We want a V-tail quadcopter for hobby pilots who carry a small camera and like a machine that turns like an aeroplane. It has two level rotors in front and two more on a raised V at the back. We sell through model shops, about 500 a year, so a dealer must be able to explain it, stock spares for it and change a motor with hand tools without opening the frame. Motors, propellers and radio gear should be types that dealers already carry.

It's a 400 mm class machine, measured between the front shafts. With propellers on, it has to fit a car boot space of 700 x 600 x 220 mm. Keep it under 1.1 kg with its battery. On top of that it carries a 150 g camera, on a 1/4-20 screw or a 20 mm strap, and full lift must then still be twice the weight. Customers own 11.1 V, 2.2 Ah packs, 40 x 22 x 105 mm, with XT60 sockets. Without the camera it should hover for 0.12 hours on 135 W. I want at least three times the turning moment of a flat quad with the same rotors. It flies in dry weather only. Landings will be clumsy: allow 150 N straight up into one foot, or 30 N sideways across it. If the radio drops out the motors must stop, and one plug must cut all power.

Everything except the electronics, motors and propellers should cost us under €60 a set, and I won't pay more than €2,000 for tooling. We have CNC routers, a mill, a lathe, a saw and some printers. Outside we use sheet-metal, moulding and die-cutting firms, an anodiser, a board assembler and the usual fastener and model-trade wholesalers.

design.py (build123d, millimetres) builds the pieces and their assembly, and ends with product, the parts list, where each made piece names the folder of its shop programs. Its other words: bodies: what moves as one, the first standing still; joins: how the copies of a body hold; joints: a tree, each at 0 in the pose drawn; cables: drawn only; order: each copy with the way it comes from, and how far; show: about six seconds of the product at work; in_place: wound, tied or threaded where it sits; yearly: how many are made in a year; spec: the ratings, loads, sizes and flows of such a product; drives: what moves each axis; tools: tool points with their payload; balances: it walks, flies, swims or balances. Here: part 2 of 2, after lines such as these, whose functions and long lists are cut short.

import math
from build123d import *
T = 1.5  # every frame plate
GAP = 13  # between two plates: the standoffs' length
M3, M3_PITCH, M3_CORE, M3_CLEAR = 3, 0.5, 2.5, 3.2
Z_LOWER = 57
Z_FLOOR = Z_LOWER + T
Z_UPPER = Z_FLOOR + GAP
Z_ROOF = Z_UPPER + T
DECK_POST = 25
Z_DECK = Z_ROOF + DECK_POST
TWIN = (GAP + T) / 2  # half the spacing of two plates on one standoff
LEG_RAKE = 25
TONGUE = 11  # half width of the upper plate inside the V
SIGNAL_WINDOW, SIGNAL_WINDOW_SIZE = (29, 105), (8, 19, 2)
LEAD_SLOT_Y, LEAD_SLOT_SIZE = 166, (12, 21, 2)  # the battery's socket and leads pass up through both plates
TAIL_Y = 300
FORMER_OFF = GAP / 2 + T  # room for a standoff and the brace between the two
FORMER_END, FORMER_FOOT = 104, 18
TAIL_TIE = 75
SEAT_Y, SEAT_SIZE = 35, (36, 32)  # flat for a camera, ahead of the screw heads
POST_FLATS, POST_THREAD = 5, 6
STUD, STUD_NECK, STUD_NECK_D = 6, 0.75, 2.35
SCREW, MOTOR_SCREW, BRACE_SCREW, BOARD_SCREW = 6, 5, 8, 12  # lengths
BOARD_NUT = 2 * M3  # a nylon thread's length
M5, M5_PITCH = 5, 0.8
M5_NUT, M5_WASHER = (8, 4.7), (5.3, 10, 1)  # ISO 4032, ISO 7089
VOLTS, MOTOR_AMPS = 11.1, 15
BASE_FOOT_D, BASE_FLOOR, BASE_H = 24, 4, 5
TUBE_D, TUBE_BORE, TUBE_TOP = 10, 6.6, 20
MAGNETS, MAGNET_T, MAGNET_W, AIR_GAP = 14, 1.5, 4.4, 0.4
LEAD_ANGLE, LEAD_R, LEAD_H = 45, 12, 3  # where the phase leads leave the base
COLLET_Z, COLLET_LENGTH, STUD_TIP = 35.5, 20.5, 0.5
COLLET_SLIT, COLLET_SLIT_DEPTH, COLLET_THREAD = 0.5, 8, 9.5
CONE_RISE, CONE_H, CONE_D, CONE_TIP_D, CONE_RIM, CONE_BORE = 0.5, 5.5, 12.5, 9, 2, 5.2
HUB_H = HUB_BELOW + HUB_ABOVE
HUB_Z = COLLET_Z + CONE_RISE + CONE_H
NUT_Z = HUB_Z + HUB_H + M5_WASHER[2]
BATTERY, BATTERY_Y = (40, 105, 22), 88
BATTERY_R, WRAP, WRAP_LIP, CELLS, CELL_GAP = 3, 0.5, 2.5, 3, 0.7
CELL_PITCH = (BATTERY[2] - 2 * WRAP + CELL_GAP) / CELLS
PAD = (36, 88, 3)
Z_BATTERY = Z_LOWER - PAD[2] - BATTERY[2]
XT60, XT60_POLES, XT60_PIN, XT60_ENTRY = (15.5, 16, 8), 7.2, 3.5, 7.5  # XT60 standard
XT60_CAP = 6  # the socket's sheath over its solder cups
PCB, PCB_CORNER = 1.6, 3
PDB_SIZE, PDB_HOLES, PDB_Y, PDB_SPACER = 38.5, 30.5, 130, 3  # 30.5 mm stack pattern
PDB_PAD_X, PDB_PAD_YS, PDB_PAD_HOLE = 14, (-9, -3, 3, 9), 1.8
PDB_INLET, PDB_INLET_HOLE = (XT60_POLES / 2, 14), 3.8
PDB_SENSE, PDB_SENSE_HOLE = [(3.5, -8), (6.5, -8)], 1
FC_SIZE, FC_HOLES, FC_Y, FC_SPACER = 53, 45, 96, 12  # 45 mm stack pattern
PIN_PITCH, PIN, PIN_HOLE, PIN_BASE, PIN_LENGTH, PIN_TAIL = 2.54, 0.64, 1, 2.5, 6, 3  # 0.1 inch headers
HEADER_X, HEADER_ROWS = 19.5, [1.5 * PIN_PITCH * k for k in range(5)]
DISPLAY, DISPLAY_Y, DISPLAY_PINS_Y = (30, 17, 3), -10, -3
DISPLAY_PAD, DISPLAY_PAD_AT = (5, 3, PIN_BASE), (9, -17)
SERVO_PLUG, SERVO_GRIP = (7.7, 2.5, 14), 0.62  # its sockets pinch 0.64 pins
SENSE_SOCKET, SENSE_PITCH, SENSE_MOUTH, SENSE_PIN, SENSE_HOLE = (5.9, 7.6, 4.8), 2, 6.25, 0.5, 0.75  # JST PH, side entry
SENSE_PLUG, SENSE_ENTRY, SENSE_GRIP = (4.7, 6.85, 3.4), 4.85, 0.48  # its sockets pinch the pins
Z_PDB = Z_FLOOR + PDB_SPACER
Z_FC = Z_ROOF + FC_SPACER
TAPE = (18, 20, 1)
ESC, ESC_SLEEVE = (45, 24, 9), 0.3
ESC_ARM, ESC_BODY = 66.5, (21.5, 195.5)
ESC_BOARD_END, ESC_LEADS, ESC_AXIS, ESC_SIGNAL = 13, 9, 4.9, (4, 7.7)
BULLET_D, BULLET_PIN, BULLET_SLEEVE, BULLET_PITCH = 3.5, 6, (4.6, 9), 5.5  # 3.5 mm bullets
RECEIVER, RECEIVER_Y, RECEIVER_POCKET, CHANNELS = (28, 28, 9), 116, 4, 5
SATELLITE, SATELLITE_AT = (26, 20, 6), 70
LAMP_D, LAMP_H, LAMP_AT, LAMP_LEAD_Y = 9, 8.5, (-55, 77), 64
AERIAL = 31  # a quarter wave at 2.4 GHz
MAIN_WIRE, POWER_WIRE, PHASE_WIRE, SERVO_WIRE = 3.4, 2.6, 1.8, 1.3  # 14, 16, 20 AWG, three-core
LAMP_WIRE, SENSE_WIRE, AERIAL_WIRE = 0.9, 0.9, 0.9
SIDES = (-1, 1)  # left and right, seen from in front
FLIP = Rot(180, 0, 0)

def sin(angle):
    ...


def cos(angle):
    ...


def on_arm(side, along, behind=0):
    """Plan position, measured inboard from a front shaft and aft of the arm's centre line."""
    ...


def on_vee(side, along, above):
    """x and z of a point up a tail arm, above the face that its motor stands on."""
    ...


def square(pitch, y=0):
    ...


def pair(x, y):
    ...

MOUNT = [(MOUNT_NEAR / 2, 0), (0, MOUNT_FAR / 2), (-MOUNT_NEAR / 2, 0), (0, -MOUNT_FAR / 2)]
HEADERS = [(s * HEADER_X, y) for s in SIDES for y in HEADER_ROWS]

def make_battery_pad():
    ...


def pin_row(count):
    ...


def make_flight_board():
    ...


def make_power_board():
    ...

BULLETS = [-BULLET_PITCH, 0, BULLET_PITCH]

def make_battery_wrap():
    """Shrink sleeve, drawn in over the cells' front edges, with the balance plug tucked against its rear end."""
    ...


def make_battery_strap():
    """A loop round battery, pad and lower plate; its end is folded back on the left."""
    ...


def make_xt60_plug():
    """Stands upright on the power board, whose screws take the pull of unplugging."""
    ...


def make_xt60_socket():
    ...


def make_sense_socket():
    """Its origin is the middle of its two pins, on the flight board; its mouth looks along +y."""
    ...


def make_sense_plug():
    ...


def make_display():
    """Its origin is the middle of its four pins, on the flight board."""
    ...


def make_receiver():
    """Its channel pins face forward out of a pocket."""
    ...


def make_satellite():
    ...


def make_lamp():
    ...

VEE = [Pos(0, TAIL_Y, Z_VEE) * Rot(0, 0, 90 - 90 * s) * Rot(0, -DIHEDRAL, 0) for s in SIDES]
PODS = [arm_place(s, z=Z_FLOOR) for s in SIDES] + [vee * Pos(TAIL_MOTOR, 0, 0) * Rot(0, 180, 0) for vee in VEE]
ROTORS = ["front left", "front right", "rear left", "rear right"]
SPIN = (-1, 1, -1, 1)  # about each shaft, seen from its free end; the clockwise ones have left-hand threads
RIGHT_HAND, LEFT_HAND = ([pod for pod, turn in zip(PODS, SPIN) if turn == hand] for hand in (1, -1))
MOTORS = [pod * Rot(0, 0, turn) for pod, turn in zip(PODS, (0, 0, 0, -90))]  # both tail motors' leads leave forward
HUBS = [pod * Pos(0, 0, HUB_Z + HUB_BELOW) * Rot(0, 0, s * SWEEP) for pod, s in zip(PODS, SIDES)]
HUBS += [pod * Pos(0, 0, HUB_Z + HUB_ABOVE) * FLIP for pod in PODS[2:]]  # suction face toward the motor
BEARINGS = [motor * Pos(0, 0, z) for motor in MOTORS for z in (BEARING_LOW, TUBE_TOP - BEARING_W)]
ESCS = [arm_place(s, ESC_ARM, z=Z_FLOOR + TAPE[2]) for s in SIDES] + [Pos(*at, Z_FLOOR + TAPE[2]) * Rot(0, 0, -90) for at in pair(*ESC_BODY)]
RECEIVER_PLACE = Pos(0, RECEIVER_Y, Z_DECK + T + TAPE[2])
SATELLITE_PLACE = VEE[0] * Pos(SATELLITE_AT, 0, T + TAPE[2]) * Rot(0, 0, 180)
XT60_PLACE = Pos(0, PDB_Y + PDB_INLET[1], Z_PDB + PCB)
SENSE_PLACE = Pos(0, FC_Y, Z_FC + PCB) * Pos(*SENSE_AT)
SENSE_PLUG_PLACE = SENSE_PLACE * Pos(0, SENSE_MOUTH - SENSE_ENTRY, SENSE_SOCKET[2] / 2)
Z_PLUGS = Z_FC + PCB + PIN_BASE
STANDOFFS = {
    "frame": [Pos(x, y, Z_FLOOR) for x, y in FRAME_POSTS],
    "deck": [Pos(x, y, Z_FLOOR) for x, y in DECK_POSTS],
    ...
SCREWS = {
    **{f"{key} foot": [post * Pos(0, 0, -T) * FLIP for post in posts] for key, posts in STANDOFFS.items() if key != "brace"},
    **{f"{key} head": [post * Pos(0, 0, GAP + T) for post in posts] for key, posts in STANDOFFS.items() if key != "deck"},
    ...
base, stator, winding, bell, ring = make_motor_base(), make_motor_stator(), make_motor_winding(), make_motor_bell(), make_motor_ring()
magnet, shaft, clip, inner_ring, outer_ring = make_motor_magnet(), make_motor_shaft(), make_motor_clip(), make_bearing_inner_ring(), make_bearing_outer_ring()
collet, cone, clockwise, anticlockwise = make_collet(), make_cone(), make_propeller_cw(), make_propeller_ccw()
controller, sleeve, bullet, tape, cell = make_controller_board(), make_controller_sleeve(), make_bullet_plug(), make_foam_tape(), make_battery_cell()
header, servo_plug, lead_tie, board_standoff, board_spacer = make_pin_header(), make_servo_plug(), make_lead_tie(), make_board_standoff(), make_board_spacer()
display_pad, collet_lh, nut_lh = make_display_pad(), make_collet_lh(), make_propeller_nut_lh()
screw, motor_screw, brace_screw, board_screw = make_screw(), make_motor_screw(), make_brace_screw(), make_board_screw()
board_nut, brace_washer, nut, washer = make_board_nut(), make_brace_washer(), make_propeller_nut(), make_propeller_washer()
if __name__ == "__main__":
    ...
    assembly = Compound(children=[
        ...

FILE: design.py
        *[motor * bell for motor in MOTORS],  # Motor bell
        *[motor * ring for motor in MOTORS],  # Motor ring
        *[motor * Rot(0, 0, k * 360 / MAGNETS) * magnet for motor in MOTORS for k in range(MAGNETS)],  # Motor magnet
        *[motor * shaft for motor in MOTORS],  # Motor shaft
        *[motor * clip for motor in MOTORS],  # Motor clip
        *[place * inner_ring for place in BEARINGS],  # Bearing inner ring
        *[place * outer_ring for place in BEARINGS],  # Bearing outer ring
        *[motor * Pos(x, y, -T) * FLIP * motor_screw for motor in MOTORS for x, y in MOUNT],  # Motor screw
        *[pod * Pos(0, 0, COLLET_Z) * collet for pod in RIGHT_HAND],  # Collet
        *[pod * Pos(0, 0, COLLET_Z) * collet_lh for pod in LEFT_HAND],  # Collet LH
        *[pod * Pos(0, 0, COLLET_Z + CONE_RISE) * cone for pod in PODS],  # Cone
        *[HUBS[k] * clockwise for k in (0, 3)],  # Propeller CW
        *[HUBS[k] * anticlockwise for k in (1, 2)],  # Propeller CCW
        *[pod * Pos(0, 0, HUB_Z + HUB_H) * washer for pod in PODS],  # Propeller washer
        *[pod * Pos(0, 0, NUT_Z) * nut for pod in RIGHT_HAND],  # Propeller nut
        *[pod * Pos(0, 0, NUT_Z) * nut_lh for pod in LEFT_HAND],  # Propeller nut LH
        *[place * controller for place in ESCS],  # Controller board
        *[place * sleeve for place in ESCS],  # Controller sleeve
        *[place * Pos(-ESC[0] / 2, y, ESC_AXIS) * Rot(0, -90, 0) * bullet for place in ESCS for y in BULLETS],  # Bullet plug
        *[place * Pos(0, 0, -TAPE[2]) * tape for place in (*ESCS, RECEIVER_PLACE, SATELLITE_PLACE)],  # Foam tape
        Pos(0, PDB_Y, Z_PDB) * make_power_board(),  # Power board-1
        *[Pos(x, y, Z_FLOOR) * board_spacer for x, y in square(PDB_HOLES, PDB_Y)],  # Board spacer
        *[Pos(x, y, Z_LOWER) * FLIP * board_screw for x, y in square(PDB_HOLES, PDB_Y)],  # Board screw
        *[Pos(x, y, Z_PDB + PCB) * board_nut for x, y in square(PDB_HOLES, PDB_Y)],  # Board nut
        Pos(0, FC_Y, Z_FC) * make_flight_board(),  # Flight board-1
        *[Pos(x, y, Z_ROOF) * board_standoff for x, y in square(FC_HOLES, FC_Y)],  # Board standoff
        *[Pos(x, FC_Y + y, Z_FC + PCB) * header for x, y in HEADERS],  # Pin header
        Pos(0, FC_Y + DISPLAY_PINS_Y, Z_FC + PCB) * make_display(),  # Display-1
        *[Pos(x, FC_Y + y, Z_FC + PCB) * display_pad for x, y in pair(*DISPLAY_PAD_AT)],  # Display pad
        *[Pos(x, FC_Y + y, Z_PLUGS) * servo_plug for x, y in HEADERS],  # Servo plug
        *[RECEIVER_PLACE * Pos(x, RECEIVER_POCKET - RECEIVER[1] / 2, RECEIVER[2] / 2) * Rot(90, 0, 90) * servo_plug for x, _ in pin_row(CHANNELS)],  # Servo plug
        SENSE_PLACE * make_sense_socket(),  # Sense socket-1
        SENSE_PLUG_PLACE * make_sense_plug(),  # Sense plug-1
        RECEIVER_PLACE * make_receiver(),  # Receiver-1
        SATELLITE_PLACE * make_satellite(),  # Satellite receiver-1
        Pos(*LAMP_AT, Z_ROOF) * make_lamp(),  # Arming lamp-1
        Pos(0, BATTERY_Y, Z_LOWER - PAD[2]) * make_battery_pad(),  # Battery pad-1
        Pos(0, BATTERY_Y, Z_BATTERY) * make_battery_wrap(),  # Battery wrap-1
        *[Pos(0, BATTERY_Y, Z_BATTERY + WRAP + k * CELL_PITCH) * cell for k in range(CELLS)],  # Battery cell
        Pos(0, BATTERY_Y, Z_BATTERY) * make_battery_strap(),  # Battery strap-1
        XT60_PLACE * make_xt60_plug(),  # XT60 plug-1
        XT60_PLACE * Pos(0, 0, XT60[1]) * make_xt60_socket(),  # XT60 socket-1
        *[vee * Pos(TAIL_TIE, -s * (FORMER_OFF + PHASE_WIRE / 2 + 0.1), -GAP / 2) * Rot(0, 0, -90 * s) * lead_tie for s, vee in zip(SIDES, VEE)],  # Lead tie
    ])


# Wiring

def cable(d, finish, corners):
    """A lead along straight runs, eased round each corner at 4.5 times its diameter, or less where the runs are short."""
    points = [Vector(corner) for corner in corners]
    runs = [b - a for a, b in zip(points, points[1:])]
    ways = [run.normalized() for run in runs]
    turns = [0] + [math.tan(math.radians(a.get_angle(b)) / 2) for a, b in zip(ways, ways[1:])] + [0]
    room = [0.98 * run.length / max(a + b, 1e-6) for run, a, b in zip(runs, turns, turns[1:])]
    through = [(points[0], ways[0])]
    for k in range(1, len(runs)):
        ease = min(room[k - 1], room[k], 4.5 * d) * turns[k]
        through += [(points[k] - ways[k - 1] * ease, ways[k - 1]), (points[k] + ways[k] * ease, ways[k])]
    through.append((points[-1], ways[-1]))
    return {"d": d, "finish": finish, "through": [["frame", [round(v, 3) for v in at], [round(v, 4) for v in way]] for at, way in through]}


def at(place, x=0, y=0, z=0):
    return (place * Pos(x, y, z)).position


def in_vee(side, along, above, y):
    x, z = on_vee(side, along, above)
    return x, y, z


def motor_lead(motor, k):
    """The first two corners of phase lead k, from the outlet in the motor's base."""
    return [at(motor * Rot(0, 0, LEAD_ANGLE), r, (k - 1) * (PHASE_WIRE + 0.2), LEAD_H) for r in (LEAD_R, LEAD_R + 3.2)]


# The controller's socket for each lead of a motor: in order for anticlockwise, and the first two crossed for clockwise
PHASES = {1: BULLETS, -1: [BULLETS[1], BULLETS[0], BULLETS[2]]}


def phase_leads():
    leads, tail = [], -ESC[0] / 2 - BULLET_SLEEVE[1]
    face = TAIL_Y - FORMER_OFF - T / 2 - PHASE_WIRE / 2 - 0.1
    for motor, esc, hand in zip(MOTORS[:2], ESCS, SPIN):
        for k, (y, bow) in enumerate(zip(PHASES[hand], (-1, 5, 1))):
            start = motor_lead(motor, k)
            bend = at(motor, 20 + k, (motor.inverse() * Pos(start[1])).position.Y, LEAD_H + bow)
            leads.append(start + [bend, at(esc, tail - 5, y, ESC_AXIS + bow / 5), at(esc, tail, y, ESC_AXIS)])
    for s, motor, esc, hand in zip(SIDES, MOTORS[2:], ESCS[2:], SPIN[2:]):
        for k, y in enumerate(PHASES[hand]):
            lane = 1 - s * (k - 1)
            above = -GAP / 2 - 1 - (lane - 1) * (PHASE_WIRE + 0.3)
            x, _, z = in_vee(s, 9.5 - lane, above, face)
            leads.append(motor_lead(motor, k) + [in_vee(s, FORMER_END + 3, above, face - 2 - lane), in_vee(s, TAIL_TIE + 8, above, face), (x, face, z), (x, face - 20, z),
                                                 at(esc, tail - 12, y, ESC_AXIS), at(esc, tail, y, ESC_AXIS)])
    return [cable(PHASE_WIRE, "black silicone", lead) for lead in leads]


def power_leads():
    z, leads = Z_PDB + PCB + POWER_WIRE / 2, []
    for s in SIDES:
        pads = [(s * PDB_PAD_X, PDB_Y + y, z) for y in PDB_PAD_YS]
        for pad, b, x, finish in ((pads[0], -1, 24, "black"), (pads[1], 1, 30, "red")):
            arm = [(180, 4.6), (108, 4.6), (94, ESC_LEADS), (ESC_ARM + ESC_BOARD_END, ESC_LEADS)]
            leads.append((finish, [pad, (s * x, pad[1], z)] + [(*on_arm(s, along, b * behind), z) for along, behind in arm]))
        inner, outer, end = s * (ESC_BODY[0] - ESC_LEADS), s * (ESC_BODY[0] + ESC_LEADS), ESC_BODY[1] - ESC_BOARD_END
        leads.append(("red", [pads[2], (outer, pads[2][1], z), (outer, end, z)]))
        leads.append(("black", [pads[3], (s * 25, pads[3][1], z), (s * 25, PDB_Y + 23, z), (inner, end - 14, z), (inner, end, z)]))
    return [cable(POWER_WIRE, f"{finish} silicone", lead) for finish, lead in leads]


def battery_leads():
    """From the pack's rear end up through both plates, and over into the socket."""
    back, low, leads = BATTERY_Y + BATTERY[1] / 2, Z_BATTERY + 5, []
    _, y, cap = at(XT60_PLACE, z=2 * XT60[1] - XT60_ENTRY + XT60_CAP)
    high = cap + (LEAD_SLOT_Y - y) / 2
    for (x, _), finish in zip(pair(*PDB_INLET), ("red silicone", "black silicone")):
        leads.append(cable(MAIN_WIRE, finish, [(x, back, low), (x, LEAD_SLOT_Y, low), (x, LEAD_SLOT_Y, high), (x, y, high), (x, y, cap)]))
    return leads


def sense_leads():
    leads, board = [], Z_PDB + PCB
    for (pole, _), (x, y), finish in zip(pair(SENSE_PITCH / 2, 0), PDB_SENSE, ("red plastic", "black plastic")):
        plug = at(SENSE_PLUG_PLACE, pole, SENSE_PLUG[1])
        leads.append(cable(SENSE_WIRE, finish, [plug, plug + (0, 9, 0), (plug.X, plug.Y + 9, Z_ROOF + 3), (x, PDB_Y + y, board + 4), (x, PDB_Y + y, board)]))
    return leads


def signal_leads():
    top, rows = Z_PLUGS + SERVO_PLUG[2], [FC_Y + y for y in HEADER_ROWS]
    loop, high_loop = top + 5.5, top + 9
    drop, under, leads = HEADER_X + 10, Z_UPPER - 2.8, []
    inlet = Z_FLOOR + TAPE[2] + ESC_SIGNAL[1]

    def down(y, z):
        return [(HEADER_X, y, top), (HEADER_X, y, loop), (drop, y, loop), (drop, y, z)]

    def to_arm(s):
        return [(*on_arm(s, along, behind), z) for along, behind, z in ((172, ESC_SIGNAL[0], under), (104, ESC_SIGNAL[0], inlet), (ESC_ARM + ESC_BOARD_END - 1, ESC_SIGNAL[0], inlet))]

    def to_body(s):
        x = s * ESC_BODY[0]
        return [(x, 154, under), (x, 166, inlet), (x, ESC_BODY[1] - ESC_BOARD_END + 1, inlet)]

    lamp = Z_ROOF + 1.5
    for b in SIDES:
        apart, (x, y) = b * LAMP_WIRE / 2, LAMP_AT
        pole = HEADER_X + (b - 1) * PIN_PITCH / 2
        plug = [(pole, rows[0], top), (pole, rows[0], loop - apart), (drop - apart, rows[0], loop - apart), (drop - apart, rows[0], lamp)]
        run = [(drop + 2 - apart, LAMP_LEAD_Y + apart, lamp), (-drop - 2 + apart / 2, LAMP_LEAD_Y + apart, lamp), (x + 12 + apart / 2, y + apart, lamp), (x + LAMP_D / 2, y + apart, lamp)]
        leads.append(cable(LAMP_WIRE, "grey plastic", plug + run))
    routes = (to_arm(1), [(-22, rows[2] - 6, under)] + to_arm(-1), [(-ESC_BODY[0], rows[3], under)] + to_body(-1), to_body(1))
    leads += [cable(SERVO_WIRE, "grey plastic", down(y, under) + route) for y, route in zip(rows[1:], routes)]
    for k, (x, _) in enumerate(pin_row(CHANNELS)):
        start = at(RECEIVER_PLACE, x, RECEIVER_POCKET - RECEIVER[1] / 2 - SERVO_PLUG[2], RECEIVER[2] / 2)
        y, out = start.Y - 4.2 - 1.4 * k, -HEADER_X - 9.5 - 1.4 * k
        leads.append(cable(SERVO_WIRE, "white plastic", [start, (x, y, start.Z), (out, y, start.Z - 2), (out, rows[k], high_loop), (-HEADER_X, rows[k], high_loop), (-HEADER_X, rows[k], top)]))
    return leads


def satellite_lead():
    """Shut inside the boom from the root of the V to the left signal window, out of the tail rotor's intake."""
    socket = at(RECEIVER_PLACE, -RECEIVER[0] / 2, 9, RECEIVER[2] / 2)
    above, under = T + TAPE[2] + SATELLITE[2] / 2, Z_UPPER - SERVO_WIRE
    entry_x, entry_y = -TONGUE - 3.5, TAIL_Y - FORMER_OFF - 5  # between the upper plate's shoulder and the front former
    lane = -TWIN - 3  # between the boom web and the window at the bullet plugs
    riser = (1 - SIGNAL_WINDOW[0], SIGNAL_WINDOW[1] + 5)
    arm = [at(SATELLITE_PLACE, SATELLITE[0] / 2, 5, SATELLITE[2] / 2), in_vee(-1, 54, above, TAIL_Y + 5), in_vee(-1, 15, above - 1, entry_y)]
    boom = [(x, y, under) for x, y in ((entry_x, entry_y), (entry_x, 270), (lane, 238), (lane, 216), riser)]
    return [cable(SERVO_WIRE, "white plastic", arm + boom + [(*riser, socket.Z), socket - (5, 0, 0), socket])]


def aerials():
    x, y, z = SATELLITE[0] / 2 - 3, SATELLITE[1] / 2 + 3, SATELLITE[2] / 2
    whips = [[at(SATELLITE_PLACE, x, b * reach, z) for reach in (y, y + AERIAL - 3)] for b in SIDES]
    whips.append([at(RECEIVER_PLACE * Pos(RECEIVER[0] / 2, 9, RECEIVER[2] / 2) * Rot(0, 0, 20), reach) for reach in (0, AERIAL)])
    return [cable(AERIAL_WIRE, "grey plastic", whip) for whip in whips]


# The product

def names(piece, count, first=1):
    return [f"{piece}-{k}" for k in range(first, first + count)]


def share(piece, count, k):
    """The copies of a piece that belong to rotor k."""
    return names(piece, count, k * count + 1)


def listed(piece, table, key):
    before = list(table)[:list(table).index(key)]
    return names(piece, len(table[key]), 1 + sum(len(table[other]) for other in before))


def way(place, x=0, y=0, z=1):
    return [round(v, 6) for v in at(place, x, y, z) - at(place)]


def put(copies, direction=(0, 0, 1), travel=30):
    return {"put": copies, "from": list(direction), "travel": travel}


def put_standoffs(key, direction=(0, 0, 1)):
    return put(listed("Standoff", STANDOFFS, key), direction)


def put_screws(key):
    return put(listed("Screw", SCREWS, key), way(SCREWS[key][0]), 12)


def thread(male, start, end, x=0, y=0, d=M3, pitch=M3_PITCH):
    return {"male": male, "d": d, "pitch": pitch, "from": [x, y, start], "to": [x, y, end]}


def fixed_parts(k):
    return [f"Motor {part}-{k + 1}" for part in ("base", "stator", "winding")] + share("Bearing outer ring", 2, k)


def turning_parts(k):
    return [f"Motor {part}-{k + 1}" for part in ("shaft", "bell", "ring", "clip")] + share("Motor magnet", MAGNETS, k) + share("Bearing inner ring", 2, k)


PROPELLERS = ["Propeller CW-1", "Propeller CCW-1", "Propeller CCW-2", "Propeller CW-2"]


def handed(piece, k):
    """The copy on rotor k of a piece whose thread has the hand of that rotor."""
    return f"{piece}{' LH' * (SPIN[k] < 0)}-{SPIN[:k + 1].count(SPIN[k])}"


def adapter_parts(k):
    return [handed("Collet", k), f"Cone-{k + 1}", PROPELLERS[k], f"Propeller washer-{k + 1}", handed("Propeller nut", k)]


def put_motor(k):
    return [put(fixed_parts(k) + turning_parts(k), way(PODS[k]), 40), put(share("Motor screw", 4, k), way(PODS[k], z=-1), 12)]


def put_controller(k):
    return [put([f"Foam tape-{k + 1}"]), put([f"Controller board-{k + 1}", f"Controller sleeve-{k + 1}"]), put(share("Bullet plug", 3, k), way(ESCS[k], -1, 0, 0), 8)]


def put_legs(s, k):
    return [put(share("Leg", 2, k), way(PODS[k], sin(LEG_RAKE), 0, cos(LEG_RAKE)), 85), put_standoffs(f"leg {s}", (0, 0, -1)), put_screws(f"leg {s} foot"), put_screws(f"leg {s} head")]


def put_tail_arm(s, k):
    return [put([f"Tail motor plate-{k - 1}"], way(PODS[k], z=-1)), put_standoffs(f"tail {s}", way(PODS[k])), put_screws(f"tail {s} foot"), *put_motor(k),
            put([f"Tail guard plate-{k - 1}"], way(PODS[k]), 40), put_screws(f"tail {s} head")]


def spin(seconds, turns, yaw=0):
    """All rotors run on to so many turns; one tail rotor leads the other by twice yaw."""
    return {"move": {name: 360 * hand * (turns + lead) for name, hand, lead in zip(ROTORS, SPIN, (0, 0, yaw, -yaw))}, "seconds": seconds, "steady": True}


def made(folder, material, finish, **more):
    return {"folder": folder, "material": material, "finish": finish, **more}


def bought(name, material, finish, grams, **more):
    return {"bought": name, "material": material, "finish": finish, "grams": grams, **more}


SHEET_STOCK = "black G10 glass-epoxy"
SHEET = "phenolic laminate"
ALUMINIUM = "aluminium 6061-T6"
ADAPTER = "collet propeller adapter, 3.17 mm shaft to M5"
PROP_STUD = thread(True, COLLET_LENGTH - COLLET_THREAD, COLLET_LENGTH, d=M5, pitch=M5_PITCH)
PROPELLER = "propeller 9 x 4.7 inch, slow-fly, 5 mm bore, balanced"
MOTOR = "brushless outrunner motor 2212, 1000 KV, 11.1 V 15 A, shaft 3.17"
CONTROLLER = "brushless speed controller 20 A, 3S, with 5 V 2 A regulator and low-voltage protection"
PACK = "lithium polymer battery pack 3S 11.1 V 2200 mAh 35C, with balance plug"
PLATES = ["Lower plate", "Upper plate", "Arm web", "Root web", "Flank web", "Leg", "Boom web", "Tail former", "Tail motor plate", "Tail guard plate", "Brace", "Deck"]
THRUST = 7.4  # N, one rotor at full throttle
DOWN = (0, 0, -1)

product = {
    "name": "V-tail quadcopter 400",
    "yearly": 500,
    "pieces": {
        **{name: made(name.lower().replace(" ", "_"), SHEET, "black plastic") for name in PLATES},
        "Tail block": made("tail_block", ALUMINIUM, "black anodised aluminium"),
        "Battery pad": made("battery_pad", "rubber EPDM", "black rubber"),
        "Flight board": made("flight_board", "FR4", "black plastic"),
        "Power board": made("power_board", "FR4", "black plastic"),
        "Standoff": bought("aluminium hexagon standoff M3 x 13, female-female, 5 across flats", "aluminium", "aluminium", 0.55, threads=[thread(False, 0, GAP)]),
        "Deck post": bought("aluminium hexagon standoff M3 x 25 + 6, male-female, 5 across flats", "aluminium", "aluminium", 1.4,
                            threads=[thread(True, -STUD_NECK, -STUD), thread(False, DECK_POST, DECK_POST - POST_THREAD)]),
        "Collet": bought(ADAPTER, "aluminium", "aluminium", 1, threads=[PROP_STUD]),
        "Collet LH": bought(f"{ADAPTER} left-hand thread", "aluminium", "aluminium", 1, threads=[{**PROP_STUD, "left": True}]),
        "Cone": bought(ADAPTER, "aluminium", "aluminium", 1.1),
        "Propeller CW": bought(f"{PROPELLER}, clockwise", "PA6-GF30", "#e4e4e4 plastic", 8.5),
        "Propeller CCW": bought(f"{PROPELLER}, anticlockwise", "PA6-GF30", "#e4e4e4 plastic", 8.5),
        "Motor base": bought(MOTOR, "aluminium", "dark grey aluminium", 6.5, threads=[thread(False, 0, BASE_FLOOR, x, y) for x, y in MOUNT]),
        "Motor stator": bought(MOTOR, "electrical steel", "steel", 13),
        "Motor winding": bought(MOTOR, "copper", "copper", 7),
        "Motor bell": bought(MOTOR, "aluminium", "aluminium", 3.9),
        "Motor ring": bought(MOTOR, "steel", "blackened steel", 9.5),
        "Motor magnet": bought(MOTOR, "neodymium", "nickel", 0.57),
        "Motor shaft": bought(MOTOR, "hardened steel", "steel", 2.7),
        "Motor clip": bought(MOTOR, "spring steel", "blackened steel", 0.1),
        "Bearing inner ring": bought(MOTOR, "bearing steel", "steel", 0.3),
        "Bearing outer ring": bought(MOTOR, "bearing steel", "steel", 0.4),
        "Controller board": bought(CONTROLLER, "FR4", "green plastic", 19),
        "Controller sleeve": bought(CONTROLLER, "PVC", "black plastic", 1),
        "Bullet plug": bought("bullet plug 3.5 mm, 30 A, sleeved", "brass", "black plastic", 0.7),
        "Foam tape": bought("double-sided foam tape 18 x 20 x 1", "foam", "dark grey foam", 0.1),
        "Pin header": bought("servo header, 3 pins at 2.54 mm, 3 A", "brass", "black plastic", 0.2),
        "Servo plug": bought("servo plug, 3 poles, 2.54 mm pitch, keyed", "PA6", "black plastic", 0.4),
        "Sense socket": bought("JST PH header, 2 poles, side entry", "PA6", "white plastic", 0.15),
        "Sense plug": bought("JST PH plug, 2 poles, keyed", "PA6", "white plastic", 0.1),
        "Display": bought("LCD module 128 x 64, I2C, 3.3 V, with backlight", "glass", "white plastic", 4),
        "Display pad": bought("self-adhesive rubber pad 5 x 3 x 2.5", "rubber", "black rubber", 0.05),
        "Receiver": bought("radio receiver 2.4 GHz, 5 channels, 5 V, with throttle failsafe", "ABS", "grey plastic", 7),
        "Satellite receiver": bought("satellite receiver 2.4 GHz, 3.3 V", "ABS", "light grey plastic", 3),
        "Arming lamp": bought("LED lamp 5 V 20 mA, white, self-adhesive", "PC", "white plastic", 1),
        "Battery wrap": bought(PACK, "PVC", "light grey plastic", 13),
        "Battery cell": bought(PACK, "aluminium foil pouch", "aluminium", 59),
        "Battery strap": bought("hook-and-loop strap 20 x 200", "fabric", "black fabric", 4, flexible=True),
        "XT60 plug": bought("XT60 plug, 60 A, upright, for circuit boards", "PA6", "yellow plastic", 3.4),
        "XT60 socket": bought("XT60 socket, 60 A, with sheath", "PA6", "yellow plastic", 4),
        "Lead tie": bought("cable tie 2.5 x 100, nylon, 80 N", "pa66", "dark grey plastic", 0.3, flexible=True),
        "Board standoff": bought("aluminium hexagon standoff M3 x 12, female-female", "aluminium", "black anodised aluminium", 0.7, threads=[thread(False, 0, FC_SPACER)]),
        "Board spacer": bought("nylon spacer M3 x 3, plain, outside 6", "PA6", "black plastic", 0.1),
        "Board screw": bought("nylon button head screw M3 x 12", "PA6", "black plastic", 0.1, threads=[thread(True, 0, -BOARD_SCREW)]),
        "Board nut": bought("nylon hexagon standoff M3 x 6, female-female", "PA6", "black plastic", 0.15, threads=[thread(False, 0, BOARD_NUT)]),
        "Screw": {"bought": "ISO7380 M3x6", "finish": "blackened steel"},
        "Motor screw": {"bought": "ISO7380 M3x5", "finish": "blackened steel"},
        "Brace screw": {"bought": "ISO7380 M3x8", "finish": "zinc steel"},
        "Brace washer": {"bought": "ISO7089 M3"},
        "Propeller washer": {"bought": "ISO7089 M5"},
        "Propeller nut": {"bought": "ISO4032 M5"},
        "Propeller nut LH": bought("hexagon nut M5 left-hand thread, sizes of ISO 4032", "steel", "zinc steel", 1.2,
                                   threads=[{**thread(False, 0, M5_NUT[1], d=M5, pitch=M5_PITCH), "left": True}]),
    },
    "bodies": {"frame": ["Lower plate-1"], **{f"{name} rotor": turning_parts(k) + adapter_parts(k) for k, name in enumerate(ROTORS)}},
    "joins": [
        # Thread locker is not listed as a join: medium at each standoff's foot and low-strength elsewhere, so that a standoff stays put when its top screw is undone
        # A draw-in taper collet, closed by the propeller nut and not by a cross screw
        *[[handed("Collet", k), f"Motor shaft-{k + 1}", "clamp"] for k in range(4)],
        # Tape, display pads and lamp are self-adhesive and can be peeled off
        *[[tape, holder, "glue"] for tape, holder in zip(names("Foam tape", 6), ["Lower plate-1"] * 4 + ["Deck-1", "Tail motor plate-1"])],
        *[[unit, tape, "glue"] for tape, unit in zip(names("Foam tape", 6), names("Controller sleeve", 4) + ["Receiver-1", "Satellite receiver-1"])],
        *[[pad, "Flight board-1", "glue"] for pad in names("Display pad", 2)],
        ["Arming lamp-1", "Upper plate-1", "glue"],
        ["Battery pad-1", "Lower plate-1", "glue"],  # contact adhesive
        *[[part, "Flight board-1", "solder"] for part in names("Pin header", len(HEADERS)) + ["Display-1", "Sense socket-1"]],
        ["XT60 plug-1", "Power board-1", "solder"],
        # Plugs hold by their sprung contacts, and go on and off by hand
        *[[plug, f"Controller board-{k + 1}", "press"] for k in range(4) for plug in share("Bullet plug", 3, k)],
        *[[plug, pins, "press"] for plug, pins in zip(names("Servo plug", len(HEADERS) + CHANNELS), names("Pin header", len(HEADERS)) + ["Receiver-1"] * CHANNELS)],
        ["XT60 socket-1", "XT60 plug-1", "press"],
        ["Sense plug-1", "Sense socket-1", "press"],
        # The strap closes by hook and loop, the cable ties by their ratchets
        ["Battery strap-1", "Lower plate-1", "tie"],
        ["Battery strap-1", "Battery wrap-1", "tie"],
        *[[tie, "Tail former-1", "tie"] for tie in names("Lead tie", 2)],
    ],
    "joints": [{"name": name, "type": "hinge", "on": "frame", "moves": f"{name} rotor", "at": list(at(pod, z=TUBE_TOP / 2)), "axis": way(pod)} for name, pod in zip(ROTORS, PODS)],
    # Direct drive: 9.55 mN m an ampere over 0.5 A idle, 10 A steady and 15 A peak; the propeller takes 0.04 N m hovering and 0.11 at 8500 rpm
    "drives": [{"joint": name, "by": [f"Motor stator-{k}", f"Motor ring-{k}"], "rated": 0.09, "peak": 0.135, "speed": 8500 * 6, "brake": False} for k, name in enumerate(ROTORS, 1)],
    "tools": [{"on": "Deck-1", "at": [0, SEAT_Y, Z_DECK + T], "payload_kg": 0.15}],
    "balances": True,
    # 11.1 V, 12 A hovering and 60 A peak: battery > 14 AWG > XT60 on the power board > four 25 A fuses > four 16 AWG pairs > four 20 A controllers.
    # Pack voltage: 3 A fuse on the power board > sense leads > divider on the flight board. The display shows it, and from 10.8 V down the buzzer and lamp call the pilot in.
    # The pack has no protection circuit, as it must not cut out in the air; the controllers' own limit is set to soft and lowest, 8.6 V, well below the alarm.
    # Each motor, 15 A peak: its controller > three bullet plugs > three phase leads. No brakes or encoders: the controller senses the idle phase.
    # 5 V, 2 A: the front right controller's regulator > its servo lead > flight board > channel leads > receiver.
    # 3.3 V, 0.15 A: regulator on the flight board > gyro, accelerometer and display. The receiver feeds its satellite through a three-core lead.
    # Throttle: flight board outputs 1 to 4 > servo leads > controllers. Lamp output > two leads > arming lamp.
    # Stop: the transmitter's cut-off switch > fifth channel > AUX input stops all four, as does loss of radio. The XT60, pulled upward behind the deck, is the hard stop.
    # The firmware with the V-tail mix is loaded through the flight board's six test pads
    "cables": battery_leads() + sense_leads() + power_leads() + phase_leads() + signal_leads() + satellite_lead() + aerials(),
    "order": [
        {"put": ["Lower plate-1"]},
        put_standoffs("frame"), put_screws("frame foot"), put_standoffs("deck"), put_screws("deck foot"),
        *put_legs(-1, 0), *put_legs(1, 1),
        *put_motor(0), *put_motor(1),
        {"group": "distributor", "steps": [{"put": ["Power board-1"]}, put(["XT60 plug-1"])]},
        put(names("Board screw", 4), DOWN, 15), put(names("Board spacer", 4)), put(["@distributor"]), put(names("Board nut", 4)),
        put(["Battery pad-1"], DOWN),
        *[step for k in range(4) for step in put_controller(k)],
        put(names("Arm web", 4) + names("Root web", 4) + names("Flank web", 2)),
        put(names("Boom web", 2), travel=80), put_standoffs("skid", DOWN), put_screws("skid foot"), put_screws("skid head"),
        {"group": "tail", "steps": [{"put": ["Tail block-1"]}, put(["Tail former-1"], (0, -1, 0)), put_screws("block front"), put(["Tail former-2"], (0, 1, 0)), put_screws("block rear"),
                                    *put_tail_arm(-1, 2), *put_tail_arm(1, 3),
                                    {"put": names("Lead tie", 2), "in_place": "tied"}, *[put([part], way(VEE[0])) for part in ("Foam tape-6", "Satellite receiver-1")]]},
        put(["@tail"], travel=60), put_screws("block bottom"),
        {"group": "roof", "steps": [{"put": ["Upper plate-1"]}, put(names("Board standoff", 4)), put_screws("board foot")]},
        put(["@roof"], travel=110), put_screws("frame head"), put_screws("block top"), put(names("Deck post", 4)),
        put_standoffs("brace"), put_screws("brace head"), put(["Brace-1"]), put(names("Brace washer", 2), (0, -1, 0), 12), put(names("Brace screw", 2), (0, -1, 0), 12),
        {"group": "flight controller", "steps": [{"put": ["Flight board-1"]}, put(names("Display pad", 2)), put(names("Pin header", len(HEADERS)) + ["Display-1", "Sense socket-1"])]},
        put(["@flight controller"]), put_screws("board head"), put(["Sense plug-1"], (0, 1, 0), 8),
        put(["Deck-1"]), put_screws("deck head"),
        put(["Foam tape-5"]), put(["Receiver-1"]), put(["Arming lamp-1"]),
        put(names("Servo plug", len(HEADERS))), *[put([plug], (0, -1, 0), 15) for plug in names("Servo plug", CHANNELS, len(HEADERS) + 1)],
        put(["Battery wrap-1"] + names("Battery cell", CELLS), DOWN), {"put": ["Battery strap-1"], "in_place": "threaded"},
        *[put([part], way(PODS[k])) for k in range(4) for part in adapter_parts(k)],
        put(["XT60 socket-1"], travel=15),
    ],
    "show": [{"light": True, "seconds": 0.5}, spin(1.2, 1), spin(1.5, 5), spin(1.4, 10, 2), spin(1.4, 15)],
    "spec": {
        "grams": 900,
        "volts": VOLTS,
        "watts": 135,  # hovering
        "run_hours": 0.12,
        # Each rotor at full throttle
        "loads": [{"on": f"Motor base-{k}", "newtons": THRUST, "way": way(pod, z=up), "at": list(at(pod))} for k, (pod, up) in enumerate(zip(PODS, (1, 1, -1, -1)), 1)],
    },
}
